Network installers need a 19-inch, one-unit patch panel that joins sixteen fixed, screened building cables at the rear to RJ45 patch cords at the front. It goes into indoor cabinets, dry but dusty, and stays there for years while cords are changed by hand. The cable ends are wired on site with the installers' usual punch-down tool. They are covered in use and can be reached again with one ordinary screwdriver. Every cable screen and every plug shell must be joined to the rack's earth, an M6 stud close by.

This is a mid-priced trade product: cost matters, but a poor connection costs the installer more. The maker presses and moulds connecting hardware. Its moulding shop cannot fill ribs about half a millimetre thick to much more than 1 mm high, and final assembly is by hand.

| Need | Target or limit |
|---|---|
| Volume | 20,000 a year |
| Rack fit (IEC 60297, 1U) | face 482.6 x 43.65 mm; M6 holes at 465.1 x 31.75 mm; body under 450 mm wide; units 44.45 mm apart |
| Depth from the front face | 125 mm at most |
| Mass | 1.8 kg at most |
| Ports | 16, RJ45 to IEC 60603-7, at least 1 N on each contact |
| Transmission | Category 6, to 250 MHz |
| Power over the cable | 0.6 A a pair |
| Cables | 6 to 8 mm across; solid wire 0.40 to 0.64 mm, 0.7 to 1.5 mm over the insulation |
| Pull on a latched plug | 50 N |
| Push of the punch-down tool | 100 N |
| Weight of cables at the rear | 50 N, without touching the unit below |
| Plug shell to rack earth | 0.1 ohm at most |

**Design reasoning**

**What loads the panel**

The panel hangs by its ears, so everything behind the face is a lever. The cables weigh 50 N and are tied down about 100 mm behind the face, which makes 5 N·m. The unit below is only 44.45 - 43.65 = 0.8 mm away, so sag matters more than strength. The other loads are local: 50 N forwards on a plug, and 100 N downwards wherever a wire is punched in.

**Fitting eight wires behind each port**

Sixteen separate snap-in jacks would let an installer replace one port. They would also need sixteen screens, each with its own earth joint to the panel. I choose two banks of eight, each on one board with one screen. The price is that a bad port costs a bank. One board for all sixteen would double that loss, and two equal boards share their tooling.

The terminals settle the layout. Eight ways at 3.8 mm take 30.4 mm, and the block that holds them is 33 mm long. Sixteen such blocks side by side need 528 mm, and the body may have 450. So each block runs front to back behind its own port. Ports at 16 mm pitch and blocks 6 mm wide leave 10 mm lanes, enough for an 8 mm cable.

The depth then adds up: jacks to 17.9 mm, blocks from 19.5 to 52.5, screen clamps from 54 to 64, and a tie shelf that ends at 110. The shelf's top is at 10 mm and the board's top at 9.6, so the cables run out almost straight.

**The tray**

Lip, face, floor, riser and shelf are one galvanised sheet, 1.5 mm thick, from a progressive die. There is then no joint between ears and floor. Chassis and side walls weigh about 0.9 kg; 2 mm sheet would add 0.3 kg and use up the whole mass limit.

A floor held only by its front bend leaves the rear corners free. I tie it to the face with a side wall at each end. Walls folded up from the floor would widen the blank to about 514 mm, beyond the 482.6 mm of the ears, and would still need welding to the face. Separate walls, spot-welded in before powder coating, are simpler. One shape serves both ends.

The walls also carry rails for the cover. This is 0.8 mm sheet, pierced and blanked in a compound die and folded on a brake. It slides forwards under the lip, with 0.45 mm above it, and two M4 screws hold its rear foot to the shelf. It draws off along the cables, which pass under its rear wall through openings 10 mm high.

**The jacks**

Each eight-way body is moulded in glass-filled PBT. The plug's latch springs up behind two shoulders, each 1.9 mm high and 2.2 mm thick. At 50 N they see 25 / (1.9 x 2.2) = 6 MPa in shear. Three heat-staked pegs hold the body to the board. If all 64 contacts lift with 2 N, each peg takes 43 N, or 8 MPa on its 2.6 mm diameter.

The contacts are phosphor bronze, 0.4 mm thick, stamped on a reel and gold plated. A plain cantilever as long as the 7.3 mm arm, pushed down 1.1 mm, would reach 1.5 x 110,000 x 0.4 x 1.1 / 7.3² = 1,360 MPa, which bronze cannot bear. So the contact is a hairpin, and its long lower leg shares the bending. The tails stand in two rows 2 mm apart: in one row, 1 mm holes at 1.02 mm pitch would leave 0.02 mm of board between them.

Eight contacts are pressed into a small carrier, which slides into the body from behind. A bent contact then spoils a set of eight, where contacts pressed straight into the body would put 64 at risk. The comb that guides the tips has teeth 1.05 mm deep, as much as the moulding shop fills. The largest plug pushes the tips just past them, so the teeth are pointed to lead the tips back.

**Gripping the wire**

Each tinned bronze fork has a 0.36 mm slot, narrower than the thinnest wire. Set square across the wires, its 3.9 mm pocket would run into the next one at 3.8 mm pitch. Turned through 45 degrees, neighbouring pockets keep almost 1.3 mm of wall. The blocks are straight-pull mouldings in polycarbonate.

The tool's push goes through the block into the board, which stands on posts in rows 37 mm apart. A 32 mm strip of board, less two stem holes, sees 100 x 37 / 4 / 12.6 = 73 MPa, modest for FR4, which breaks at over 300.

**Crosstalk and earth**

The ways follow the order 5, 4, 1, 2, 3, 6, 7, 8, which keeps each pair's wires side by side. The plug itself splits pair 3-6 around pair 4-5, so the printed circuit has to cancel the crosstalk that this causes. That is the least certain part of the design.

A nickel-plated brass screen, 0.2 mm thick, wraps each bank. Fingers at the ports wipe the plug shells and seven legs are soldered to the board. Seven taller fingers press on metal: four on the back of the face, three on the cover's front flange. At the rear, eight spring clamps each press two cable screens on bare board copper. Their feet are screwed down tight, so the spring's shape sets the force and the installer's wrist does not. The steel must be masked from paint at these contacts; the model lacks this so far. A 1.5 mm² lead runs from the shelf to the rack's stud. In place 0.2 m would reach, but such a lead would have to be unbolted with a spanner before the panel could be drawn forward. The lead is longer by the panel's depth, 0.31 m in all, and stays bolted.

**Bought parts and assembly**

Clinch standoffs, screws, washers, the made-up earth lead and the rack kit are bought. The kit drawn is a sample; a panel takes four rack screws with nuts and washers.

One No. 2 cross driver turns the rack and cover screws. The M4 cover screws have that recess anyway. Common M6 screws would need a No. 3 as well, so the rack screws are ordered with the No. 2.

The walls are welded in, the chassis is coated and the standoffs are clinched. Contacts go into carriers and forks into blocks. Carriers and screen go on the jack body, and the screen's back is folded down. Jacks and blocks are set on the board, staked and soldered. Each bank enters from behind, 4 mm high, so that its solder tails clear the shelf by 0.6 mm; it is then lowered, pushed into its window and screwed down. Clamps, cover and earth lead follow.

**Check against the brief**

- Volume: dies, moulds and reel-fed contacts suit 20,000 a year. Cost: not costed; quotes are needed before release.
- Rack fit: met; face 482.6 x 43.65 mm, M6 slots at 465.1 x 31.75 mm, body 440 mm of 450.
- Depth: met, 110 mm of 125. Mass: met, 1.5 kg of 1.8.
- Ports: sixteen, met. Contact force: to be tested; I estimate 1.15 N on the smallest plug and 2 N on the largest; the hairpin's stress there is still to be calculated.
- Dust and years of cord changes: not shown; the gold's thickness must be set, and the jacks tested for wear and in dust.
- Category 6: not proved. The tracks are not in the program, so no margin can be shown here; the printed compensation must be trimmed on first samples.
- Power: met at the jack contacts, where about 15 milliohms at 0.3 A gives off 1.4 mW; the tracks and the wire joints are to be tested.
- Cables and wires: the sizes fit; grip to be tested. On 0.64 mm wire each fork arm opens 0.14 mm, which gives about 470 MPa, and the oblique crossing adds to it; how much must be worked out, and the arms slimmed if they would yield. A clamp on an 8 mm cable reaches an estimated 1,200 MPa, beyond the 965 MPa or so at which full-hard 301 yields. Before release it needs a longer spring or a specified harder temper.
- Plug pull: met, with 6 MPa on the shoulders. The pull also tips the body; if one peg alone resisted this, it would take 50 x 13 / 11 = 59 N more, or 19 MPa in all; glass-filled PBT breaks at over 100. The latch is to be tested with real plugs.
- Punch-down: met at the board. At the ears, the rearmost way adds 100 x 0.049 = 4.9 N·m to the cables' 5; their stress has to be worked out, then they are to be tested with the panel in a rack.
- Cable weight: missed at worst. I estimate 0.65 mm of sag at the floor against the 0.8 mm gap, but M6 screws in 7 mm slots can let the panel sit 0.5 mm lower. The floor must be raised, with shorter standoffs, and the sag tested.
- Earth: the lead, 0.31 m long, has 0.0175 x 0.31 / 1.5 = 0.004 ohm; the joints are to be tested.
- Access with one screwdriver: met for reaching the cable ends, as one No. 2 driver turns the rack and cover screws. For changing a cable the need is missed: the clamps' M3 screws take a No. 1. Before release they must give way to M3 screws with the No. 2 recess, for which a supplier and a tightening torque have to be settled; the model does not have them yet. The cover screws are driven from above, so under a deep unit the panel is first unscrewed from the rack and drawn forward by its depth. The earth lead, at 0.2 + 0.11 = 0.31 m, stays bolted. The cables need the same 0.11 m of slack, and a fitting sheet, still to be added to the kit, must tell the installer to leave it.

design.py (build123d, millimetres) builds the pieces and their assembly, and ends with product, the parts list, where each made piece names the folder of its shop programs. Its other words: bodies: what moves as one, the first standing still; joins: how the copies of a body hold; joints: a tree, each at 0 in the pose drawn; after: joints that move first; holds_by: the pair that keeps a setting, or hand, or load; flexible: thin and springy; stops: copies that meet at the end of a range; cables: drawn only; order: each copy with the way it comes from, and how far; show: about six seconds of the product at work; stands: false if it is held, hung or bolted down; mounted: what a wall, door or bench holds; set: formed after fitting; comes_out: pulls right out; slack: loose by nature, but captive; beside: lies by the product; yearly: how many are made in a year; spec: the ratings, loads, sizes and flows of such a product; lead: screwed in along its way; tools: tool points with their payload.

FILE: design.py
"""Shielded 16-port Cat 6 patch panel, 19 inch, 1U."""
from math import cos, radians, sin, tan

from build123d import *


DRAFT = 0.5
UP = (Align.CENTER, Align.CENTER, Align.MIN)
FOOT = (Align.CENTER, Align.MIN)

# Ports: two banks of eight
PORTS, PITCH = 8, 16
BANK_X = [-104, 104]
PORT_X = [(i - (PORTS - 1) / 2) * PITCH for i in range(PORTS)]
WEB_X = [x + PITCH / 2 for x in PORT_X[:-1]]

# Chassis; face and ears to IEC 60297, rack 19 1U
WIDTH, HEIGHT, DEPTH = 482.6, 43.65, 110
RACK_X, RACK_Z, SLOT_L, SLOT_W, EAR_R = 465.1, 31.75, 10.5, 7, 4
SHEET, BEND_R = 1.5, 1.2
BODY_W, LIP = 440, 13
RELIEF_W, RELIEF_DEPTH = 2, 3.7
WINDOW_W, WINDOW_H, WINDOW_Z, WINDOW_R = 128.6, 14.6, 18.1, 0.5
RISER_Y, SHELF_Z, TRAY_W = 68.5, 10, 436
FLOOR_STEP_Y, NOTCH_R = 4, 1
FINGERS, GAP_W, GAP_NECK, GAP_DEPTH, FINGER_HEAD = 24, 10, 5, 10, 4  # T-shaped tie fingers
GAP_X = [(i - FINGERS / 2) * PITCH for i in range(FINGERS + 1)]
GAP_HALF = [(GAP_W / 2, -GAP_DEPTH, NOTCH_R), (GAP_W / 2, -FINGER_HEAD, NOTCH_R), (GAP_NECK / 2, -FINGER_HEAD, NOTCH_R),
            (GAP_NECK / 2, 0, NOTCH_R), (GAP_W / 2, 0), (GAP_W / 2, SHEET)]
EARTH_X, EARTH_Y = -208, 104.2
COLLAR_THREAD, COLLAR_PITCH, COLLAR_H, NUT_H = 4, 0.7, 1.4, 2  # tapped collars M4; the earth screw has a lock nut
COVER_SCREWS = [(x, 83) for x in (-20, 20)]  # on toothed washers, they hold and earth the cover
COLLARS = [(EARTH_X, EARTH_Y), *COVER_SCREWS]
CHASSIS_LINE = [(LIP, HEIGHT - SHEET / 2), (SHEET / 2, HEIGHT - SHEET / 2), (SHEET / 2, SHEET / 2),
                (RISER_Y - SHEET / 2, SHEET / 2), (RISER_Y - SHEET / 2, SHELF_Z - SHEET / 2), (DEPTH, SHELF_Z - SHEET / 2)]

# Cover
COVER_T, COVER_R, COVER_Y = 0.8, 0.8, 77
COVER_Z = HEIGHT - SHEET - 0.45
SKIRT_Z, SKIRT_STEP_Z, CORNER_R, COVER_RELIEF = 1.5, 9, 2, 2.4
FLANGE_W, FLANGE_Y, FLANGE_Z = 400, 4, 30  # the front flange passes over the terminal blocks, and meets the shields' fingers
COVER_FOOT_W, COVER_FOOT_Y, CABLE_GAP = 64, 89, 10  # the rear wall has a foot on the shelf, between two cable notches
FOOT_SLOT_L, FOOT_SLOT_W = 6, 4.5
SKIRT = [(FLANGE_Y + COVER_RELIEF, COVER_Z), (FLANGE_Y + COVER_RELIEF, COVER_Z - COVER_RELIEF), (SHEET, COVER_Z - COVER_RELIEF),
         (SHEET, SKIRT_Z, CORNER_R), (RISER_Y, SKIRT_Z, CORNER_R), (RISER_Y, SKIRT_STEP_Z, NOTCH_R), (COVER_Y, SKIRT_STEP_Z, CORNER_R),
         (COVER_Y, COVER_Z - COVER_RELIEF), (COVER_Y - COVER_RELIEF, COVER_Z - COVER_RELIEF), (COVER_Y - COVER_RELIEF, COVER_Z)]

# Side walls, spot-welded to face and floor: they brace the tray, and the cover slides on their rails
WALL_PLAY, RAIL_PLAY = 0.6, 0.15  # to the cover, before coating
WALL_X, WALL_H = BODY_W / 2 - COVER_T - WALL_PLAY, COVER_Z - COVER_T - RAIL_PLAY - SHEET
WALL_L, WALL_FLANGE, RAIL_W, WALL_RELIEF = 63, 15, 7, 3.7

# Board; what stands on it is measured from its top
BOARD_W, BOARD_Y, BOARD_T = 144, (2, 64.5), 1.6
STANDOFF_D, STANDOFF_H, SCREW_HOLE = 4.2, 8, 3.4
BOARD_Z = STANDOFF_H + BOARD_T
TAIL = 3  # solder tails below the board's top
TAIL_HOLE, STEM_HOLE, LEG_HOLE, PEG_HOLE, PEG_SLOT = 1, 1.2, 1.6, 2.6, 3.2
FRONT_ROW, REAR_ROW = 22, 59  # standoffs before and behind the terminal blocks take the punch-down tool's push
BOARD_SCREWS = [*[(x, FRONT_ROW) for x in WEB_X[::2]], (PORT_X[0] - PITCH / 2, REAR_ROW)]
CLAMP_SCREWS = [(x, REAR_ROW) for x in PORT_X[1::2]]

# Jack block; cavity, latch slots, catch and contact pitch to IEC 60603-7, RJ45
JACK_L, JACK_H, JACK_Y = 127.4, 15, 17.5
PLUG_W, PLUG_H, PLUG_Z, STOP_Y = 12.04, 6.94, 3.7, 8.5  # at the mouth; the draft leaves 11.9 x 6.8 at the stop
LATCH_W, LATCH_Z, KEY_W, KEY_Z, CATCH_Y = 6.3, 12.2, 4.06, 14.1, 2.4
PORT_STEPS = [(PLUG_W, PLUG_Z + PLUG_H), (LATCH_W, LATCH_Z), (KEY_W, KEY_Z)]
PIN_PITCH = 1.02
PIN_X = {n: (4.5 - n) * PIN_PITCH for n in range(1, 9)}
CHIN = 1.7  # the block steps back under the window
WELL_W, WELL_Y, NOSE_Z = 8.8, 2.5, 7.2  # room for the contacts and the plug's nose
PASS_W, COMB_Z = 8.4, 4.85
COMB_SLOT = [(0.39, COMB_Z), (0.29, COMB_Z + 0.25), (0.29, 5.9)]  # with no plug in, each tip presses on its slot's roof
ROOM_W, ROOM_H, ROOM_Y = 13, 13.5, 10.2  # cored from the rear
LEDGE_GAP, LEDGE_H = 10, 2.5  # two grooved ledges in each room hold its contact carrier
GROOVE_W, GROOVE_H, GROOVE_Y = 13.5, 3.2, 6.9  # behind the shield's fingers
PEG_D, PEG_L, STAKE_D, STAKE_H = 2.4, 5.7, 4.6, 1.2  # heat-staked, against the plugs' pull and the contacts' lift
PEGS = [(x, 13) for x in WEB_X[::3]]  # the middle one locates, the outer ones stand in slots

# Jack contacts: hairpins with their tails in two rows; each presses on a plug with 1.15 to 2 N. The bronze is CuSn8 in spring temper
CONTACT_T, CONTACT_W, CONTACT_R, CONTACT_PRELOAD = 0.4, 0.6, 0.8, 3
CONTACT_FRONT, CONTACT_Z, CONTACT_SLOPE, CONTACT_RISE = 2.9, 0.8, 10, 2.3  # the leg slopes down to the hairpin
ARM_L, ARM_W, ARM_ANGLE, ARM_NECK = 7.3, 0.48, 21, (3.55, 3.7)  # the arm narrows to the plug's slots
SHORT_Y, LONG_Y = 13.6, 15.6
PINS = {n: (x, LONG_Y if n % 2 else SHORT_Y) for n, x in PIN_X.items()}
CARRIER_W, CARRIER_T, CARRIER_Y, CARRIER_Z = 11.6, 0.9, 11, 0.8  # it stands clear of the solder joints
CARRIER_RIB, CARRIER_WALL, CARRIER_PLAY = 1.1, 3, 0.3  # a foot in front, a wall behind
BED_W, BED_L, BED_Y = 0.8, 1, 13.4  # beds under the long legs make them as stiff as the short ones
TIGHT, BARB, FUNNEL = 0.04, 0.08, 0.15  # tails and stems are pressed into funnelled holes, and a barb on each edge bites 0.1 deep
TAIL_POINT, TAIL_BARB = 0.15, [(CONTACT_W / 2, 0.9), (CONTACT_W / 2 + BARB, 1.3), (CONTACT_W / 2, 1.3)]

# Jack shield
SHIELD_T, SHIELD_R, SHIELD_W, SHIELD_PLAY, SHIELD_RELIEF = 0.2, 0.2, 128, 0.15, 0.8
ROOF_Z, BACK_Y, BACK_Z = JACK_H + SHIELD_T / 2, JACK_Y + SHIELD_R + SHIELD_T / 2, 1.5  # the back is folded down after fitting
SPRING_W, SPRING_GAP, SPRING_Z = 2, 0.4, PLUG_Z + 4  # fingers with turned-out tips wipe the plug's shell, which spreads each by 0.3
SPRING_LINE = [(7, SHIELD_T / 2), (6.4, SHIELD_T / 2), (5.6, 5.3), (5.9, 6.3)]
BOND_W, BOND_H, BOND_ROOT, BOND_Y, BOND_PRELOAD = 4, 11.5, 1.6, 2.2, 5  # fingers raised from the roof press in turn on face and cover
BOND_SLOT = BOND_Y - BOND_ROOT + BOND_H + SPRING_GAP
BONDS = [(WEB_X[::2], SHEET + SHIELD_T / 2), (WEB_X[1::2], FLANGE_Y - SHIELD_T / 2)]
LEG_W, LEG_Y, GATE_ROOM = 1.2, (6, 13), 2.2  # the jack block's gate lies between the legs
BACK_LEGS = [(x, BACK_Y) for x in WEB_X[1::2]]
LEGS = [(s * (SHIELD_W - SHIELD_T) / 2, y) for s in (-1, 1) for y in LEG_Y] + BACK_LEGS
SHIELD_SHOULDER = JACK_H + SHIELD_T - SHIELD_RELIEF
ROOF_LINE = [(SHIELD_T / 2, SHIELD_SHOULDER), (SHIELD_T / 2, ROOF_Z), (BACK_Y, ROOF_Z), (BACK_Y, BACK_Z)]
SHIELD_SIDE = [(0, CHIN), (CHIN, CHIN), (CHIN, 0),
               *[(y + s * LEG_W / 2, z) for y, fore, aft in zip(LEG_Y, (0, GATE_ROOM), (GATE_ROOM, 0)) for s, z in ((-1, fore), (-1, -TAIL), (1, -TAIL), (1, aft))],
               (JACK_Y, 0), (JACK_Y, SHIELD_SHOULDER), (0, SHIELD_SHOULDER)]

# Terminal block, LSA punch-down, for solid wire of 0.40 to 0.64, and 0.7 to 1.5 over the insulation
BLOCK_W, BLOCK_L, BLOCK_H, POST_H, BLOCK_Y = 6, 33, 17.5, 16, 36
BLOCK_FEET = 0.4  # the solder joints vent under it
WAY_PITCH, WIRE_Z, WIRE_SLOT, WIRE_ROOM, RIB_GAP = 3.8, 11.5, 1.7, 4.1, 0.7  # ribs at both ends of each slot grip the insulation
WAYS = {n: (i - 3.5) * WAY_PITCH for i, n in enumerate((5, 4, 1, 2, 3, 6, 7, 8))}
FORK_T, FORK_W, FORK_H, FORK_Z, FORK_ANGLE = 0.45, 3.5, 12.7, 2, 45
FORK_SLOT, FORK_ROOT, FORK_MOUTH, STEM_W, POCKET_L, POCKET_W = 0.36, 1.3, 1.8, 0.8, 3.9, 1.4
STEM_L = FORK_Z + BLOCK_FEET + TAIL
FORK_FLANK = [(0.2, -STEM_L), (STEM_W / 2, 0.5 - STEM_L), (STEM_W / 2, -1.7), (STEM_W / 2 + BARB, -1.1), (STEM_W / 2, -1.1),
              (STEM_W / 2, 0), (FORK_W / 2, 0, 0.2), (FORK_W / 2, FORK_H, 0.2)]
FORK_JAW = [(FORK_MOUTH / 2, FORK_H), (FORK_SLOT / 2, FORK_H - 1.2), (FORK_SLOT / 2, FORK_ROOT, 0.15)]

# Double screen clamp: its foot is screwed down tight, and its two springs press cables of 6 to 8 with 6 to 20 N
CLAMP_T, CLAMP_W, CLAMP_R, CABLE_X = 0.3, 10, 1.2, 11
CLAMP_HALF = [(4.2, CLAMP_T / 2), (4.8, 11), (7.6, 11), (8.7, 5.6), (13.6, 4.8), (15.2, 2.8)]
CLAMP_LIFT, SCREW_PITCH = 4, 0.5  # M3

# Earth lead, 1.5 mm2; ring terminals to JIS C 2805, R1.25-4 and R1.25-6; their barrels are drawn round, not crimped
WIRE_D, RING_T, BARREL_D, BARREL_BORE, BARREL_L, EARTH_NECK, RACK_NECK = 2.8, 0.8, 3.4, 1.7, 4.8, 7, 11.1
SLEEVE_T, SLEEVE_LAP, SLEEVE_END = 0.4, 2.4, 12.6
TOOTHED_T, WASHER_T = 0.5, 0.8
RING_AT, RING_TURN = (92.5, 77), 148  # the lead is 310 long, and stays bolted when the panel is drawn forward

RACK_SCREWS, CAGE_NUT_AT, CUP_WASHER_AT = [(-91.5, -73), (-77, -70)], (-62.5, -62), (-72.5, -83)
TIES = [(32, -119.5), (14.5, -124)]


def symmetric(half):
    """Corners on both sides of u = 0, from those on the right."""
    return [(-u, *rest) for u, *rest in reversed(half)] + half


def outline(corners):
    """A face through corners (u, v) or (u, v, radius)."""
    with BuildSketch(mode=Mode.PRIVATE) as sketch:
        with BuildLine():
            Polyline([c[:2] for c in corners], close=True)
        make_face()
        for u, v, radius in (c for c in corners if len(c) == 3):
            fillet(sketch.vertices().sort_by_distance((u, v))[0], radius)
    return sketch.sketch


def folded(line, thickness, radii):
    """The section of a sheet folded along a middle line, with these inside radii."""
    with BuildSketch(mode=Mode.PRIVATE) as sketch:
        with BuildLine():
            FilletPolyline(line, radius=[r + thickness / 2 for r in radii])
        trace(line_width=thickness)
    return sketch.sketch


def across(y):
    """The upright plane at depth y: sketches read (x, z), and its normal points to the front."""
    return Plane.XZ.offset(-y)


def make_chassis():
    with BuildPart() as chassis:
        with BuildSketch(Plane.YZ):  # lip, face, floor, riser and shelf
            add(folded(CHASSIS_LINE, SHEET, [BEND_R] * 4))
        extrude(amount=BODY_W / 2, both=True)
        with BuildSketch():  # the floor and the shelf are narrower than the lip
            with Locations((0, FLOOR_STEP_Y)):
                Rectangle(WIDTH, DEPTH, align=FOOT)
            add(outline(symmetric([(TRAY_W / 2, 0), (TRAY_W / 2, DEPTH, EAR_R)])), mode=Mode.SUBTRACT)
        extrude(amount=SHELF_Z, mode=Mode.SUBTRACT)
        with BuildSketch(Plane.XZ):  # ears, with a relief beside each bend
            add(outline([(BODY_W / 2, 0), (WIDTH / 2, 0, EAR_R), (WIDTH / 2, HEIGHT, EAR_R), (BODY_W / 2, HEIGHT)]))
            with Locations([((BODY_W + RELIEF_W) / 2, z) for z in (0, HEIGHT)]):
                SlotOverall(2 * RELIEF_DEPTH, RELIEF_W, rotation=90, mode=Mode.SUBTRACT)
            mirror(about=Plane.YZ)
        extrude(amount=-SHEET)
        with BuildSketch(Plane.XZ):  # rack slots and jack windows
            with Locations((0, HEIGHT / 2)), GridLocations(RACK_X, RACK_Z, 2, 2):
                SlotOverall(SLOT_L, SLOT_W)
            with Locations([(x, WINDOW_Z) for x in BANK_X]):
                RectangleRounded(WINDOW_W, WINDOW_H, WINDOW_R)
        extrude(amount=-SHEET, mode=Mode.SUBTRACT)
        with BuildSketch():  # standoff holes, and the gaps between the tie fingers
            with Locations([(x, 0) for x in BANK_X]), Locations(BOARD_SCREWS + CLAMP_SCREWS):
                Circle(STANDOFF_D / 2)
            with Locations([(x, DEPTH) for x in GAP_X]):
                add(outline(symmetric(GAP_HALF)))
        extrude(amount=SHELF_Z, mode=Mode.SUBTRACT)
        fillet(chassis.edges().filter_by(Axis.Z).filter_by_position(Axis.Y, LIP, LIP), NOTCH_R)
        with Locations([(x, y, SHELF_Z - SHEET - COLLAR_H) for x, y in COLLARS]):
            Cylinder((COLLAR_THREAD + SHEET) / 2, COLLAR_H, align=UP)
            Cylinder(COLLAR_THREAD / 2, COLLAR_H + SHEET, align=UP, mode=Mode.SUBTRACT)
    return chassis.part


def make_side_wall():
    x, y = -SHEET / 2, (WALL_L - SHEET) / 2
    with BuildPart() as wall:
        with BuildSketch(Plane.XZ):  # foot, web and rail
            add(folded([(-WALL_FLANGE, SHEET / 2), (x, SHEET / 2), (x, WALL_H - SHEET / 2), (-RAIL_W, WALL_H - SHEET / 2)], SHEET, [BEND_R] * 2))
        extrude(amount=WALL_L / 2 - WALL_RELIEF, both=True)
        with BuildSketch(Plane.XY.offset(WALL_H / 2)):  # end flanges; the rear bend leads the cover's skirt in
            add(folded([(-WALL_FLANGE, -y), (x, -y), (x, y), (-WALL_FLANGE, y)], SHEET, [BEND_R] * 2))
        extrude(amount=WALL_H / 2 - WALL_RELIEF, both=True)
        tips = [edge for edge in wall.edges() if abs(edge.length - SHEET) < 0.01 and abs(edge.center().X) >= RAIL_W]
        fillet(tips, CORNER_R)
    return wall.part


def make_cover():
    x, y, z = (BODY_W - COVER_T) / 2, COVER_Y - COVER_T / 2, COVER_Z - COVER_T / 2
    with BuildPart() as cover:
        with BuildSketch(Plane.XZ):  # top and skirts
            add(folded([(-x, 0), (-x, z), (x, z), (x, 0)], COVER_T, [COVER_R] * 2))
        extrude(amount=-COVER_Y)
        with BuildSketch(Plane.YZ):
            add(outline(SKIRT))
        extrude(amount=BODY_W, both=True, mode=Mode.INTERSECT)
        with BuildSketch(Plane.YZ):  # front flange
            add(folded([(FLANGE_Y + COVER_T / 2, FLANGE_Z), (FLANGE_Y + COVER_T / 2, z), (FLANGE_Y + COVER_RELIEF, z)], COVER_T, [COVER_R]))
        extrude(amount=FLANGE_W / 2, both=True)
        fillet(cover.edges().filter_by(Axis.Y).filter_by_position(Axis.Z, FLANGE_Z, FLANGE_Z), CORNER_R)
        with BuildSketch(Plane.YZ):  # rear wall
            add(folded([(COVER_Y - COVER_RELIEF, z), (y, z), (y, SHELF_Z + CABLE_GAP)], COVER_T, [COVER_R]))
        extrude(amount=BODY_W / 2 - COVER_RELIEF, both=True)
        with BuildSketch(Plane.YZ):  # foot
            add(folded([(y, SHELF_Z + CABLE_GAP), (y, SHELF_Z + COVER_T / 2), (COVER_FOOT_Y, SHELF_Z + COVER_T / 2)], COVER_T, [COVER_R]))
        extrude(amount=COVER_FOOT_W / 2, both=True)
        fillet(cover.edges().filter_by(Axis.Z).group_by(Axis.Y)[-1], CORNER_R)
        with BuildSketch(Plane.XY.offset(SHELF_Z)), Locations(COVER_SCREWS):
            SlotOverall(FOOT_SLOT_L, FOOT_SLOT_W, rotation=90)
        extrude(amount=COVER_T, mode=Mode.SUBTRACT)
    return cover.part


def make_board():
    with BuildPart() as board:
        with BuildSketch():
            with Locations((0, BOARD_Y[0])):
                Rectangle(BOARD_W, BOARD_Y[1] - BOARD_Y[0], align=FOOT)
            for d, places in ((SCREW_HOLE, BOARD_SCREWS + CLAMP_SCREWS), (LEG_HOLE, LEGS), (PEG_HOLE, PEGS[1:2]),
                              (TAIL_HOLE, [(port + x, y) for port in PORT_X for x, y in PINS.values()]),
                              (STEM_HOLE, [(port, BLOCK_Y + y) for port in PORT_X for y in WAYS.values()])):
                with Locations(places):
                    Circle(d / 2, mode=Mode.SUBTRACT)
            with Locations(PEGS[::2]):
                SlotOverall(PEG_SLOT, PEG_HOLE, mode=Mode.SUBTRACT)
        extrude(amount=BOARD_T)
    return board.part


def on_ports(z):
    return Locations([(x, z) for x in PORT_X])


def plug_cavities():
    with BuildPart(mode=Mode.PRIVATE) as cavities:
        for w, h, z, end in ((PLUG_W, PLUG_H, PLUG_Z, STOP_Y), (GROOVE_W, GROOVE_H, SPRING_Z - GROOVE_H / 2, GROOVE_Y)):
            with BuildSketch(across(SHIELD_T)), on_ports(z):
                Rectangle(w, h, align=FOOT)
            extrude(amount=end - SHIELD_T, dir=(0, 1, 0), taper=DRAFT)
        with BuildSketch(across(CATCH_Y)), on_ports(NOSE_Z):  # keyway
            Rectangle(LATCH_W, LATCH_Z - NOSE_Z, align=FOOT)
            Rectangle(KEY_W, KEY_Z - NOSE_Z, align=FOOT)
        extrude(amount=CATCH_Y - SHIELD_T)
    return cavities.part


def contact_wells():
    with BuildPart(mode=Mode.PRIVATE) as wells:
        with BuildSketch(), on_ports(WELL_Y):
            Rectangle(WELL_W, STOP_Y + 0.1 - WELL_Y, align=FOOT)
        extrude(amount=PLUG_Z + 0.1, taper=DRAFT)
    return wells.part


def make_jack_moulding():
    with BuildPart() as body:
        with BuildSketch(across(SHIELD_T)):
            Trapezoid(JACK_L, JACK_H, 90 - DRAFT, align=FOOT)
        extrude(amount=SHIELD_T - JACK_Y)
        chamfer(body.faces().sort_by(Axis.Y)[0].edges().sort_by(Axis.Z)[1:], SHIELD_R)
        Box(JACK_L, 2 * CHIN, 2 * CHIN, mode=Mode.SUBTRACT)
        with BuildSketch(), Locations(PEGS):
            Circle(PEG_D / 2)
        extrude(amount=-PEG_L, taper=DRAFT)
        chamfer(body.edges().group_by(Axis.Z)[0], 0.4)
        ends = [s * (PORT_X[-1] + 5.4) for s in (-1, 1)]
        for places, z, w, depth in ((WEB_X, 0, 4.4, 2.4), (WEB_X, 0, 1.8, 5.1), (WEB_X, JACK_H, 6.6, -3), (ends, JACK_H, 2.2, -3)):  # corings beside the ports
            with BuildSketch(Plane.XY.offset(z)), Locations([(x, 5.7) for x in places]):
                RectangleRounded(w, 5.4, 0.6)
            extrude(amount=depth, taper=1, mode=Mode.SUBTRACT)
        add([plug_cavities(), contact_wells()], mode=Mode.SUBTRACT)
        for w, h, z, start in ((LATCH_W, KEY_Z - NOSE_Z, NOSE_Z, CATCH_Y), (ROOM_W, ROOM_H - LEDGE_H, LEDGE_H, ROOM_Y),
                               (LEDGE_GAP, 4 * LEDGE_H, -2 * LEDGE_H, ROOM_Y)):  # latch rooms and tail rooms
            with BuildSketch(across(JACK_Y)), on_ports(z + h / 2):
                grow = 2 * (JACK_Y - start) * tan(radians(DRAFT))
                RectangleRounded(w + grow, h + grow, 0.4)
            extrude(amount=JACK_Y - start, taper=DRAFT, mode=Mode.SUBTRACT)
        with BuildSketch(across(JACK_Y)), on_ports(CARRIER_Z):  # grooves for the carriers
            Rectangle(CARRIER_W, CARRIER_T, align=FOOT)
        extrude(amount=JACK_Y - CARRIER_Y, mode=Mode.SUBTRACT)
        with BuildSketch(across(ROOM_Y)), on_ports(0):  # combs
            Rectangle(PASS_W, COMB_Z, align=FOOT)
            with Locations([(x, 0) for x in PIN_X.values()]):
                add(outline(symmetric(COMB_SLOT)))
        extrude(amount=ROOM_Y - STOP_Y + 1, mode=Mode.SUBTRACT)
    return body.part

def make_jack_body():
    """The moulding once its pegs are staked: they fill the board's holes, and have heads under it."""
    with BuildPart() as body:
        add(make_jack_moulding())
        with Locations([(x, y, -BOARD_T) for x, y in PEGS]):
            Cylinder(PEG_D / 2, PEG_L, rotation=(180, 0, 0), align=UP, mode=Mode.SUBTRACT)
            Cylinder(PEG_HOLE / 2, BOARD_T, align=UP)
            Cone(STAKE_D / 2, STAKE_D / 2 - 0.5, STAKE_H, rotation=(180, 0, 0), align=UP)
    return body.part


def leg_z(y):
    """The height of a contact's sloping leg, on its middle line."""
    return CONTACT_Z + (y - CONTACT_FRONT) * tan(radians(CONTACT_SLOPE))

def make_contact_carrier():
    with BuildPart() as carrier:
        with BuildSketch(), Locations((0, CARRIER_Y)):
            Rectangle(CARRIER_W + 2 * TIGHT, JACK_Y - CARRIER_Y, align=FOOT)
        extrude(amount=CARRIER_T)
        chamfer(carrier.edges().filter_by(Axis.Z).group_by(Axis.Y)[0], 0.5)
        for y, height in ((CARRIER_Y, -CARRIER_Z), (JACK_Y - CARRIER_RIB, CARRIER_WALL)):  # foot and rear wall
            with BuildSketch(), Locations((0, y)):
                Rectangle(LEDGE_GAP - CARRIER_PLAY, CARRIER_RIB, align=FOOT)
            extrude(amount=height, taper=DRAFT)
        with BuildSketch(), Locations([(x, BED_Y) for x, y in PINS.values() if y == LONG_Y]):
            Rectangle(BED_W, BED_L, align=FOOT)
        extrude(amount=leg_z(BED_Y) - CONTACT_T / 2 - CARRIER_Z)
        with BuildSketch(), Locations(list(PINS.values())):
            Rectangle(CONTACT_W - TIGHT, CONTACT_T - TIGHT)
        extrude(amount=CARRIER_T, mode=Mode.SUBTRACT)
        top = carrier.faces().filter_by(Plane.XY).filter_by_position(Axis.Z, CARRIER_T, CARRIER_T)[0]
        chamfer([edge for wire in top.inner_wires() for edge in wire.edges() if edge.length < CONTACT_W], FUNNEL)
    return carrier.part


def contact_line(tail_y):
    z, angle = CONTACT_Z + CONTACT_RISE, radians(ARM_ANGLE)
    return [(tail_y, -TAIL), (tail_y, leg_z(tail_y)), (CONTACT_FRONT, CONTACT_Z), (CONTACT_FRONT, z),
            (CONTACT_FRONT + ARM_L * cos(angle), z + ARM_L * sin(angle))]


def make_contact(tail_y):
    w = CONTACT_W / 2
    with BuildPart() as contact:
        with BuildSketch(Plane.YZ):
            add(folded(contact_line(tail_y), CONTACT_T, [CONTACT_R] * 3))
        extrude(amount=w, both=True)
        with BuildSketch(Plane.XZ):  # pointed tail and narrow arm
            add(outline(symmetric([(w - TAIL_POINT, -TAIL), (w, TAIL_POINT - TAIL), (w, ARM_NECK[0]), (ARM_W / 2, ARM_NECK[1]), (ARM_W / 2, JACK_H)])))
        extrude(amount=-JACK_Y, mode=Mode.INTERSECT)
        with BuildSketch(across(tail_y)):
            add(outline(symmetric(TAIL_BARB)))
        extrude(amount=CONTACT_T / 2, both=True)
    return contact.part


def make_short_contact():
    return make_contact(SHORT_Y)


def make_long_contact():
    return make_contact(LONG_Y)


def bond_line(tip_y):
    return [(BOND_ROOT, ROOF_Z), (BOND_Y, ROOF_Z), (tip_y, ROOF_Z + BOND_H)]


def make_jack_shield():
    x, y = (SHIELD_W - SHIELD_T) / 2, SHIELD_T / 2
    with BuildPart() as shield:
        with BuildSketch(Plane.XY.offset(-TAIL)):  # face and ends, with the legs
            add(folded([(-x, JACK_Y), (-x, y), (x, y), (x, JACK_Y)], SHIELD_T, [SHIELD_R] * 2))
        extrude(amount=JACK_H + TAIL)
        with BuildSketch(Plane.YZ):
            add(outline(SHIELD_SIDE))
        extrude(amount=SHIELD_W, both=True, mode=Mode.INTERSECT)
        with BuildSketch(Plane.YZ):  # roof and back
            add(folded(ROOF_LINE, SHIELD_T, [SHIELD_R] * 2))
        extrude(amount=SHIELD_W / 2 - SHIELD_RELIEF, both=True)
        with BuildSketch(Plane.XY.offset(-TAIL)), Locations(BACK_LEGS):
            Rectangle(LEG_W, SHIELD_T)
        extrude(amount=TAIL + BACK_Z)
        with BuildSketch(Plane.XY.offset(JACK_H)), Locations([(web, BOND_ROOT) for web in WEB_X]):  # bonding fingers, and the slots that they leave
            Rectangle(BOND_W + 2 * SPRING_GAP, BOND_SLOT, align=FOOT)
        extrude(amount=SHIELD_T, mode=Mode.SUBTRACT)
        for webs, tip_y in BONDS:
            with BuildSketch(*[Plane.YZ.offset(web) for web in webs]):
                add(folded(bond_line(tip_y), SHIELD_T, [SHIELD_R]))
            extrude(amount=BOND_W / 2, both=True)
        with BuildSketch(Plane.XZ):  # port openings
            with on_ports(PLUG_Z - SHIELD_PLAY):
                for w, top in PORT_STEPS:
                    Rectangle(w + 2 * SHIELD_PLAY, top - PLUG_Z + 2 * SHIELD_PLAY, align=FOOT)
            with on_ports(SPRING_Z):
                Rectangle(2 * SPRING_LINE[0][0], SPRING_W + 2 * SPRING_GAP)
        extrude(amount=-SHIELD_T, mode=Mode.SUBTRACT)
        with BuildSketch(Plane.XY.offset(SPRING_Z)), on_ports(0):  # plug fingers
            finger = folded(SPRING_LINE, SHIELD_T, [SHIELD_R] * 2)
            add([finger, finger.mirror(Plane.YZ)])
        extrude(amount=SPRING_W / 2, both=True, dir=(0, 0, 1))
    return shield.part


def make_terminal_block():
    ways = [(0, y) for y in WAYS.values()]
    with BuildPart() as block:
        with BuildSketch():
            RectangleRounded(BLOCK_W, BLOCK_L, 0.6)
        extrude(amount=BLOCK_H, taper=1)
        with BuildSketch(), GridLocations(0, 2 * WAY_PITCH, 1, 5):  # feet
            Rectangle(BLOCK_W - 1, 1.2)
        extrude(amount=-BLOCK_FEET)
        with BuildSketch(Plane.YZ):  # gaps between the ribs; the post within each pair stands higher, and splits it
            half = [(RIB_GAP / 2 - 0.03, WIRE_Z, 0.3), (RIB_GAP / 2 + 0.03, BLOCK_H - 3), (WAY_PITCH / 2 - 0.4, BLOCK_H)]
            with Locations([(y, 0) for y in WAYS.values()]):
                add(outline(symmetric(half)))
            with Locations((0, POST_H)), GridLocations(2 * WAY_PITCH, 0, 5, 1):
                Rectangle(WAY_PITCH, BLOCK_H - POST_H, align=FOOT)
        extrude(amount=BLOCK_W, both=True, mode=Mode.SUBTRACT)
        for length, width, angle, z in ((WIRE_ROOM, WIRE_SLOT, 0, WIRE_Z), (POCKET_L, POCKET_W, FORK_ANGLE, FORK_Z)):  # wire slots and fork pockets
            with BuildSketch(Plane.XY.offset(BLOCK_H)), Locations(ways):
                RectangleRounded(length, width, 0.3, rotation=angle)
            extrude(amount=z - BLOCK_H, taper=DRAFT, mode=Mode.SUBTRACT)
        with BuildSketch(), Locations(ways):  # the stems' barbs bite into these
            Rectangle(STEM_W - TIGHT, FORK_T - TIGHT, rotation=FORK_ANGLE)
        extrude(amount=FORK_Z, mode=Mode.SUBTRACT)
        floors = block.faces().filter_by(Plane.XY).filter_by_position(Axis.Z, FORK_Z, FORK_Z)
        chamfer([edge for floor in floors for edge in floor.inner_wires()[0].edges()], 2 * FUNNEL)
    return block.part


def make_fork():
    with BuildPart() as fork:
        with BuildSketch(Plane.XZ):
            add(outline(symmetric(FORK_FLANK + FORK_JAW)))
        extrude(amount=FORK_T / 2, both=True)
    return fork.part


def make_screen_clamp():
    with BuildPart() as clamp:
        with BuildSketch(Plane.XZ):
            add(folded(symmetric(CLAMP_HALF), CLAMP_T, [CLAMP_R] * 10))
        extrude(amount=CLAMP_W / 2, both=True)
        Hole(SCREW_HOLE / 2)
    return clamp.part


def make_standoff():
    with BuildPart() as standoff:
        Cylinder(STANDOFF_D / 2, STANDOFF_H, align=UP)
        Hole(3 / 2)
    return standoff.part


def make_screw(d, length, head_d, head_h, cross=4):
    """A pan head screw with a cross recess: No. 2, as M4 screws have, unless another thread's is given."""
    with BuildPart() as screw:
        Cylinder(head_d / 2, head_h, align=UP)
        fillet(screw.edges().sort_by(Axis.Z)[-1], 0.55 * head_h)
        with BuildSketch():
            Circle(d / 2)
        extrude(amount=-length)
        chamfer(screw.edges().sort_by(Axis.Z)[0], 0.12 * d)
        with Locations((0, 0, head_h)), PolarLocations(0, 2, angular_range=180):
            with BuildSketch(Plane.XZ, mode=Mode.PRIVATE) as recess:
                Polygon((-0.55 * cross, 0), (-0.15 * cross, -0.7 * head_h), (0.15 * cross, -0.7 * head_h), (0.55 * cross, 0), align=None)
            add(extrude(recess.sketch, 0.1 * cross, both=True, mode=Mode.PRIVATE), mode=Mode.SUBTRACT)
    return screw.part


def make_washer():
    with BuildPart() as washer:
        Cylinder(9 / 2, WASHER_T, align=UP)
        Hole(4.3 / 2)
    return washer.part


def make_nut():
    with BuildPart() as nut:
        with BuildSketch():
            RegularPolygon(7 / 2, 6, major_radius=False)
        extrude(amount=NUT_H)
        Hole(COLLAR_THREAD / 2)
    return nut.part


def make_toothed_washer():
    with BuildPart() as washer:
        with BuildSketch():
            Circle(8 / 2)
            with PolarLocations(8 / 2, 8):
                Rectangle(2, 1, mode=Mode.SUBTRACT)
            Circle(4.3 / 2, mode=Mode.SUBTRACT)
        extrude(amount=TOOTHED_T)
    return washer.part


def make_ring_terminal(outer, hole, neck):
    with BuildPart() as ring:
        with BuildSketch(Plane.YZ.offset(neck + BARREL_L)), Locations((0, BARREL_D / 2)):
            Circle(BARREL_D / 2)
            Circle(BARREL_BORE / 2, mode=Mode.SUBTRACT)
        extrude(amount=-BARREL_L - SLEEVE_LAP)
        with Locations((0, 0, RING_T)):
            Box(2 * neck, BARREL_D, BARREL_D, align=UP, mode=Mode.SUBTRACT)
        with BuildSketch():
            Circle(outer / 2)
            Rectangle(neck - SLEEVE_LAP, BARREL_D, align=(Align.MIN, Align.CENTER))
            Circle(hole / 2, mode=Mode.SUBTRACT)
        extrude(amount=RING_T)
    return ring.part


def make_sleeve():
    """Heat-shrink tube over a ring's barrel and the wire."""
    inside = [(-SLEEVE_LAP, BARREL_D / 2), (BARREL_L, BARREL_D / 2), (BARREL_L + 2, WIRE_D / 2), (SLEEVE_END, WIRE_D / 2)]
    with BuildPart() as sleeve:
        with BuildSketch():
            add(outline(inside + [(x, r + SLEEVE_T) for x, r in reversed(inside)]))
        revolve(axis=Axis.X)
    return sleeve.part


def make_cage_nut():
    """M6, for a square hole of 9.5; it stands on its hooks."""
    side, height, strip = 11, 9, 0.5
    with BuildPart() as nut:
        with BuildSketch(Plane.XZ):
            half = [(5.6, strip / 2), (4.3, 0.8), (4.3, 3), (5.5, 3.6), (5.5, height - strip / 2)]
            add(folded(half + [(-x, z) for x, z in reversed(half)], strip, [0.2] * 8))
        extrude(amount=side / 2, both=True)
        with BuildSketch(Plane.YZ):
            add(outline([(-2, -1), (2, -1), (4, 3.2), (side / 2, 3.2), (side / 2, height), (-side / 2, height), (-side / 2, 3.2), (-4, 3.2)]))
        extrude(amount=side, both=True, mode=Mode.INTERSECT)
        with Locations((0, 0, height - strip - 2.2)):
            Box(10, 10, 4.4)
            with GridLocations(2 * 5, 2 * 5.7, 2, 2):  # lugs keep the nut in
                Box(1.2, 1.4, 2.4)
        Hole(6 / 2)
    return nut.part


def make_cup_washer():
    with BuildPart() as washer:
        Cylinder(13.4 / 2, 3, align=UP)
        fillet(washer.edges().sort_by(Axis.Z)[-1], 0.5)
        with Locations((0, 0, 3)):
            CounterBoreHole(6.4 / 2, 11.8 / 2, 1.6)
    return washer.part


def make_cable_tie():
    length, tip, width = 117.5, 24, 2.5
    with BuildPart() as tie:
        with BuildSketch(Plane.XZ):
            add(folded([(0, 0.5), (length - tip, 0.5), (length, 3)], 1, [20]))
        extrude(amount=width / 2, both=True)
        with BuildSketch():
            Polygon((0, -width), (length - 8, -width / 2 - 0.1), (length + 1, -0.6), (length + 1, 0.6), (length - 8, width / 2 + 0.1), (0, width), align=None)
        extrude(amount=5, mode=Mode.INTERSECT)
        with BuildSketch():
            RectangleRounded(5, 4.7, 0.8)
        extrude(amount=3.6)
        Box(1.3, width + 0.3, 3.6, align=UP, mode=Mode.SUBTRACT)
    return tie.part


BANKS = [Pos(x, 0, BOARD_Z) for x in BANK_X]
JACKS = [bank * Pos(x, 0) for bank in BANKS for x in PORT_X]
EARTH_RING = Pos(EARTH_X, EARTH_Y, SHELF_Z + TOOTHED_T)
RACK_RING = Pos(*RING_AT, COVER_Z + RING_T) * Rot(Z=RING_TURN) * Rot(X=180)
EARTH_BARREL, RACK_BARREL = EARTH_RING * Pos(EARTH_NECK, 0, BARREL_D / 2), RACK_RING * Pos(RACK_NECK, 0, BARREL_D / 2)

if __name__ == "__main__":
    board, jack_body, shield, block, fork = make_board(), make_jack_body(), make_jack_shield(), make_terminal_block(), make_fork()
    short, long, clamp, standoff, sleeve = make_short_contact(), make_long_contact(), make_screen_clamp(), make_standoff(), make_sleeve()
    wall, carrier, toothed_washer, tie = make_side_wall(), make_contact_carrier(), make_toothed_washer(), make_cable_tie()
    m3_screw, m4_screw, rack_screw = make_screw(3, 8, 5.6, 2.4, cross=3), make_screw(COLLAR_THREAD, 8, 8, 3.1), make_screw(6, 16, 11.5, 3.3)
    assembly = Compound(children=[
        Location() * make_chassis(),  # Chassis-1
        *[Pos(0, SHEET + WALL_L / 2, SHEET) * Rot(Z=turn) * Pos(WALL_X, 0) * wall for turn in (180, 0)],  # Side wall
        Location() * make_cover(),  # Cover-1
        *[Pos(x, y, SHELF_Z + COVER_T) * toothed_washer for x, y in COVER_SCREWS],  # Cover washer
        *[Pos(x, y, SHELF_Z + COVER_T + TOOTHED_T) * m4_screw for x, y in COVER_SCREWS],  # Cover screw
        *[bank * Pos(x, y, -BOARD_Z) * standoff for bank in BANKS for x, y in BOARD_SCREWS + CLAMP_SCREWS],  # Standoff
        *[bank * Pos(Z=-BOARD_T) * board for bank in BANKS],  # Board
        *[bank * jack_body for bank in BANKS],  # Jack body
        *[bank * shield for bank in BANKS],  # Jack shield
        *[jack * Pos(Z=CARRIER_Z) * carrier for jack in JACKS],  # Contact carrier
        *[jack * Pos(x, 0) * short for jack in JACKS for x, y in PINS.values() if y == SHORT_Y],  # Short contact
        *[jack * Pos(x, 0) * long for jack in JACKS for x, y in PINS.values() if y == LONG_Y],  # Long contact
        *[jack * Pos(0, BLOCK_Y, BLOCK_FEET) * block for jack in JACKS],  # Terminal block
        *[jack * Pos(0, BLOCK_Y + y, BLOCK_FEET + FORK_Z) * Rot(Z=FORK_ANGLE) * fork for jack in JACKS for y in WAYS.values()],  # Fork contact
        *[bank * Pos(x, y) * m3_screw for bank in BANKS for x, y in BOARD_SCREWS],  # Board screw
        *[bank * Pos(x, y) * clamp for bank in BANKS for x, y in CLAMP_SCREWS],  # Screen clamp
        *[bank * Pos(x, y, CLAMP_T) * m3_screw for bank in BANKS for x, y in CLAMP_SCREWS],  # Clamp screw
        Pos(EARTH_X, EARTH_Y, SHELF_Z) * toothed_washer,  # Toothed washer-1
        EARTH_RING * make_ring_terminal(8, 4.3, EARTH_NECK),  # Earth terminal-1
        EARTH_RING * Pos(Z=RING_T) * make_washer(),  # Washer-1
        EARTH_RING * Pos(Z=RING_T + WASHER_T) * m4_screw,  # Earth screw-1
        Pos(EARTH_X, EARTH_Y, SHELF_Z - SHEET - COLLAR_H - NUT_H) * make_nut(),  # Lock nut-1
        RACK_RING * make_ring_terminal(11.6, 6.4, RACK_NECK),  # Rack terminal-1
        *[barrel * sleeve for barrel in (EARTH_BARREL, RACK_BARREL)],  # Sleeve
        *[Pos(x, y, 5.67) * Rot(Z=-63) * Rot(Y=80) * rack_screw for x, y in RACK_SCREWS],  # Rack screw
        Pos(CAGE_NUT_AT) * Rot(Z=35) * make_cage_nut(),  # Cage nut-1
        Pos(CUP_WASHER_AT) * make_cup_washer(),  # Cup washer-1
        *[Pos(x, y) * Rot(Z=120.5) * tie for x, y in TIES],  # Cable tie
    ])


def copies(name, count, first=1):
    return [f"{name}-{first + i}" for i in range(count)]


def put(names, way=(0, 0, 1), travel=20):
    return {"put": names, "from": way, "travel": travel}


def bank_steps(b):
    """One bank is built aside, staked, soldered, led into the tray from behind and pushed forward into its window."""
    ports = range(PORTS * (b - 1), PORTS * b)
    return [*[{"group": f"insert {p + 1}", "steps": [{"put": [f"Contact carrier-{p + 1}"]},
                                                     put(copies("Short contact", 4, 1 + 4 * p) + copies("Long contact", 4, 1 + 4 * p))]} for p in ports],
            *[{"group": f"block {p + 1}", "steps": [{"put": [f"Terminal block-{p + 1}"]}, put(copies("Fork contact", 8, 1 + 8 * p))]} for p in ports],
            {"group": f"jacks {b}", "steps": [{"put": [f"Jack body-{b}"]}, *[put([f"@insert {p + 1}"], (0, 1, 0)) for p in ports],
                                              put([f"Jack shield-{b}"], (0, -1, 0))]},
            {"group": f"bank {b}", "steps": [{"put": [f"Board-{b}"]}, put([f"@jacks {b}"]), *[put([f"@block {p + 1}"]) for p in ports]]},
            {"put": [f"@bank {b}"], "path": [[0, 2, 0], [0, 0, 4], [0, DEPTH, 0]]}]


def on_wire(barrel, along, way):
    """A point of the wire in a barrel's sleeve, and its direction there."""
    return (barrel * Pos(X=along)).position, way * barrel.x_axis.direction


GREY = "#d5d9d3 paint"  # RAL 7035
CONTACTS = [("Short", "Contact carrier", 4), ("Long", "Contact carrier", 4), ("Fork", "Terminal block", 8)]
LEAD_SWING, COVER_TRAVEL = -158, 70
CLAMPS = {n: (x, y, BOARD_Z) for n, (x, y) in enumerate([(bank + x, y) for bank in BANK_X for x, y in CLAMP_SCREWS], 1)}
UNSCREW = 360 * CLAMP_LIFT / SCREW_PITCH
SCREW_OUT = 360 * round(HEIGHT / COLLAR_PITCH)  # a cover screw is undone and lifted clear
LEAD_ASIDE, SCREWS_OUT = {"lead": LEAD_SWING}, {f"cover screw {n}": SCREW_OUT for n in (1, 2)}
TOOTHED = {"bought": "toothed lock washer DIN 6797 A4.3", "material": "spring steel", "finish": "zinc steel", "grams": 0.1}
STANDOFFS = copies("Standoff", len(BANKS) * len(BOARD_SCREWS + CLAMP_SCREWS))
KIT = [*copies("Rack screw", 2), "Cage nut-1", "Cup washer-1", *copies("Cable tie", 2)]
product = {
    "name": "Shielded 16-port patch panel, 19 inch 1U",
    "yearly": 20000,

    "pieces": {
        "Chassis": {"folder": "chassis", "material": "galvanised steel DX51D", "finish": GREY},
        "Side wall": {"folder": "side_wall", "material": "galvanised steel DX51D", "finish": GREY},
        "Cover": {"folder": "cover", "material": "galvanised steel DX51D", "finish": GREY},
        "Board": {"folder": "board", "material": "FR4", "finish": "green plastic"},
        "Jack body": {"folder": "jack_body", "material": "PBT-GF30 V0", "finish": "black plastic", "set": True},
        "Jack shield": {"folder": "jack_shield", "material": "brass C260", "finish": "nickel", "set": True},
        "Contact carrier": {"folder": "contact_carrier", "material": "PBT-GF30 V0", "finish": "black plastic"},
        "Short contact": {"folder": "short_contact", "material": "phosphor bronze", "finish": "gold", "flexible": True},
        "Long contact": {"folder": "long_contact", "material": "phosphor bronze", "finish": "gold", "flexible": True},
        "Terminal block": {"folder": "terminal_block", "material": "PC V0", "finish": "white plastic"},
        "Fork contact": {"folder": "fork", "material": "phosphor bronze", "finish": "tin"},
        "Screen clamp": {"folder": "screen_clamp", "material": "stainless spring steel 301", "finish": "stainless steel", "flexible": True},
        "Standoff": {"bought": "STANDOFF M3x8"},
        "Board screw": {"bought": "ISO7045 M3x8"},
        "Clamp screw": {"bought": "ISO7045 M3x8"},
        "Cover screw": {"bought": "ISO7045 M4x8"},
        "Earth screw": {"bought": "ISO7045 M4x8"},
        "Lock nut": {"bought": "ISO4035 M4"},
        "Washer": {"bought": "ISO7089 M4"},
        "Toothed washer": TOOTHED,
        "Cover washer": TOOTHED,
        "Earth terminal": {"bought": "bare ring terminal 1.5 mm2, M4", "material": "copper, tinned", "finish": "tin", "grams": 0.5},
        "Rack terminal": {"bought": "bare ring terminal 1.5 mm2, M6", "material": "copper, tinned", "finish": "tin", "grams": 0.9},
        "Sleeve": {"bought": "heat-shrink sleeve 4.8 x 15", "material": "polyolefin", "finish": "black rubber", "grams": 0.1},
        "Rack screw": {"bought": "rack screw M6 x 16, pan head, No. 2 cross recess", "material": "steel", "finish": "zinc steel", "grams": 5},
        "Cage nut": {"bought": "cage nut M6 for 9.5 square holes", "material": "steel", "finish": "zinc steel", "grams": 3.5},
        "Cup washer": {"bought": "rack cup washer M6, nylon", "material": "PA6", "finish": "black plastic", "grams": 0.3},
        "Cable tie": {"bought": "cable tie 2.5 x 120, nylon, 80 N", "material": "PA6", "finish": "white plastic", "grams": 0.3, "flexible": True},
    },

    "bodies": {"panel": ["Chassis-1"], "cover": ["Cover-1"], "lead end": ["Rack terminal-1", "Sleeve-2"],
               **{f"cover screw {n}": [f"Cover screw-{n}", f"Cover washer-{n}"] for n in (1, 2)},
               **{f"screw {n}": [f"Clamp screw-{n}"] for n in CLAMPS}, **{f"clamp {n}": [f"Screen clamp-{n}"] for n in CLAMPS}},
    "joins": [*[[wall, "Chassis-1", "weld"] for wall in copies("Side wall", 2)],  # two spots on the face, three on the floor
              *[[f"Contact carrier-{p + 1}", f"Jack body-{p // PORTS + 1}", "press"] for p in range(len(JACKS))],
              *[[s, "Chassis-1", "press"] for s in STANDOFFS],  # self-clinching; their flush heads are not drawn
              *[[f"{kind} contact-{i + 1}", f"{holder}-{i // each + 1}", "press"] for kind, holder, each in CONTACTS for i in range(each * len(JACKS))],
              *[[f"{kind} contact-{i + 1}", f"Board-{i // (each * PORTS) + 1}", "solder"] for kind, _, each in CONTACTS for i in range(each * len(JACKS))],
              *[[f"Jack {part}-{b}", f"Board-{b}", how] for part, how in (("body", "stake"), ("shield", "solder")) for b in (1, 2)],
              ["Sleeve-1", "Earth terminal-1", "press"], ["Sleeve-2", "Rack terminal-1", "press"]],  # shrunk on with heat
    "joints": [
               {"name": "lead", "type": "hinge", "on": "panel", "moves": "lead end", "at": [EARTH_X, EARTH_Y, EARTH_BARREL.position.Z], "axis": [1, 0.27, 0],
                "range": [LEAD_SWING, 0], "slack": True},
               *[{"name": f"cover screw {n}", "type": "screw", "on": "panel", "moves": f"cover screw {n}", "at": [x, y, SHELF_Z], "axis": [0, 0, 1],
                  "pitch": COLLAR_PITCH, "range": [0, SCREW_OUT], "comes_out": True, "after": LEAD_ASIDE} for n, (x, y) in enumerate(COVER_SCREWS, 1)],
               # once clear of the lip, the cover also lifts off
               {"name": "cover", "type": "slide", "on": "panel", "moves": "cover", "at": [0, 0, COVER_Z], "axis": [0, 1, 0], "range": [0, COVER_TRAVEL],
                "comes_out": True, "after": LEAD_ASIDE | SCREWS_OUT, "holds_by": ["Cover screw-1", "Cover-1"]},
               *[{"name": f"screw {n}", "type": "screw", "on": "panel", "moves": f"screw {n}", "at": at, "axis": [0, 0, 1], "pitch": SCREW_PITCH,
                  "range": [0, 360 * STANDOFF_H / SCREW_PITCH], "comes_out": True} for n, at in CLAMPS.items()],
               # a clamp is lifted by the cables under it, and comes off with its screw
               *[{"name": f"clamp {n}", "type": "slide", "on": "panel", "moves": f"clamp {n}", "at": at, "axis": [0, 0, 1], "range": [0, CLAMP_LIFT],
                  "after": {f"screw {n}": UNSCREW}, "holds_by": [f"Clamp screw-{n}", f"Screen clamp-{n}"]} for n, at in CLAMPS.items()]],
    "stops": [{"joint": "cover", "at": 0, "between": ["Cover-1", "Chassis-1"]}],
    "cables": [{"d": WIRE_D, "finish": "yellow rubber", "through": [
        ["panel", *on_wire(EARTH_BARREL, BARREL_L, 1)], ["panel", [-165, EARTH_Y, 12.5], [1, 0, 0]],
        ["lead end", [-125, EARTH_Y, 15], [1, 0, 0.07]], ["lead end", [-76, 103.5, 19], [1, -0.05, 0.15]], ["lead end", [24, 103.5, 19], [1, -0.05, 0.15]],
        ["lead end", [51, 99.5, 31], [1, -0.25, 0.6]],
        ["lead end", *on_wire(RACK_BARREL, SLEEVE_END, -1)], ["lead end", *on_wire(RACK_BARREL, BARREL_L, -1)]]}],
    "order": [{"put": ["Chassis-1"]}, put(["Side wall-1"], (-1, 0, 0)), put(["Side wall-2"], (1, 0, 0)),
              put(STANDOFFS, (0, 0, -1)), *bank_steps(1), *bank_steps(2),
              put(copies("Board screw", len(BANKS) * len(BOARD_SCREWS)), travel=40),
              put(copies("Screen clamp", len(CLAMPS)), travel=40), put(copies("Clamp screw", len(CLAMPS)), travel=40),
              {"put": ["Cover-1"], "path": [[0, LIP, 0], [0, 0, HEIGHT]]},  # laid on the rails, and pushed under the lip
              put(copies("Cover washer", 2), travel=40), put(copies("Cover screw", 2), travel=40),
              # the lead is bought made up, its rings crimped on and sleeved; here its ends are built one by one
              {"group": "inner end", "steps": [{"put": ["Earth terminal-1"]}, put(["Sleeve-1"], EARTH_RING.x_axis.direction)]},
              {"group": "outer end", "steps": [{"put": ["Rack terminal-1"]}, put(["Sleeve-2"], RACK_RING.x_axis.direction)]},
              put(["Toothed washer-1"]), put(["@inner end"]), put(["Washer-1"]), put(["Earth screw-1"]), put(["Lock nut-1"], (0, 0, -1)),
              put(["@outer end"]), put(KIT)],
    "stands": False, "mounted": ["Chassis-1"],  # by four screws through its ears
    "beside": KIT,  # a panel takes four screws, nuts and washers; only these are drawn
    "show": [{"move": LEAD_ASIDE, "seconds": 0.5}, {"move": SCREWS_OUT, "seconds": 0.7}, {"move": {"cover": COVER_TRAVEL}, "seconds": 1},
             *[{"move": {f"{name} {n}": to for n in CLAMPS}, "seconds": seconds}
               for name, to, seconds in (("screw", UNSCREW, 0.6), ("clamp", CLAMP_LIFT, 0.3), ("clamp", 0, 0.3), ("screw", 0, 0.6))],
             {"move": {"cover": 0}, "seconds": 1}, {"move": dict.fromkeys(SCREWS_OUT, 0), "seconds": 0.7}, {"move": {"lead": 0}, "seconds": 0.5}],
    "spec": {"size": [WIDTH, DEPTH, HEIGHT], "grams": 1500,
             "mates": [["Chassis-1", "rack 19 1U"], ["Jack body-1", "RJ45 jack"]],
             "swap": {"pull": [0, -1, 0], "grip": "Chassis-1", "tools": True},  # the earth lead and four rack screws are undone first
             "loads": [{"on": "Jack body-1", "newtons": 50, "way": [0, -1, 0]},  # a pull on a latched plug
                       {"on": "Terminal block-1", "newtons": 100, "way": [0, 0, -1]},  # the punch-down tool
                       {"on": "Chassis-1", "newtons": 50, "way": [0, 0, -1], "at": [PITCH / 2, DEPTH - GAP_DEPTH, SHELF_Z]}],  # sixteen cables
             "amps": dict.fromkeys(["Short contact-1", "Long contact-1", "Fork contact-1"], 0.3)},  # power over Ethernet, 0.6 A a pair
}
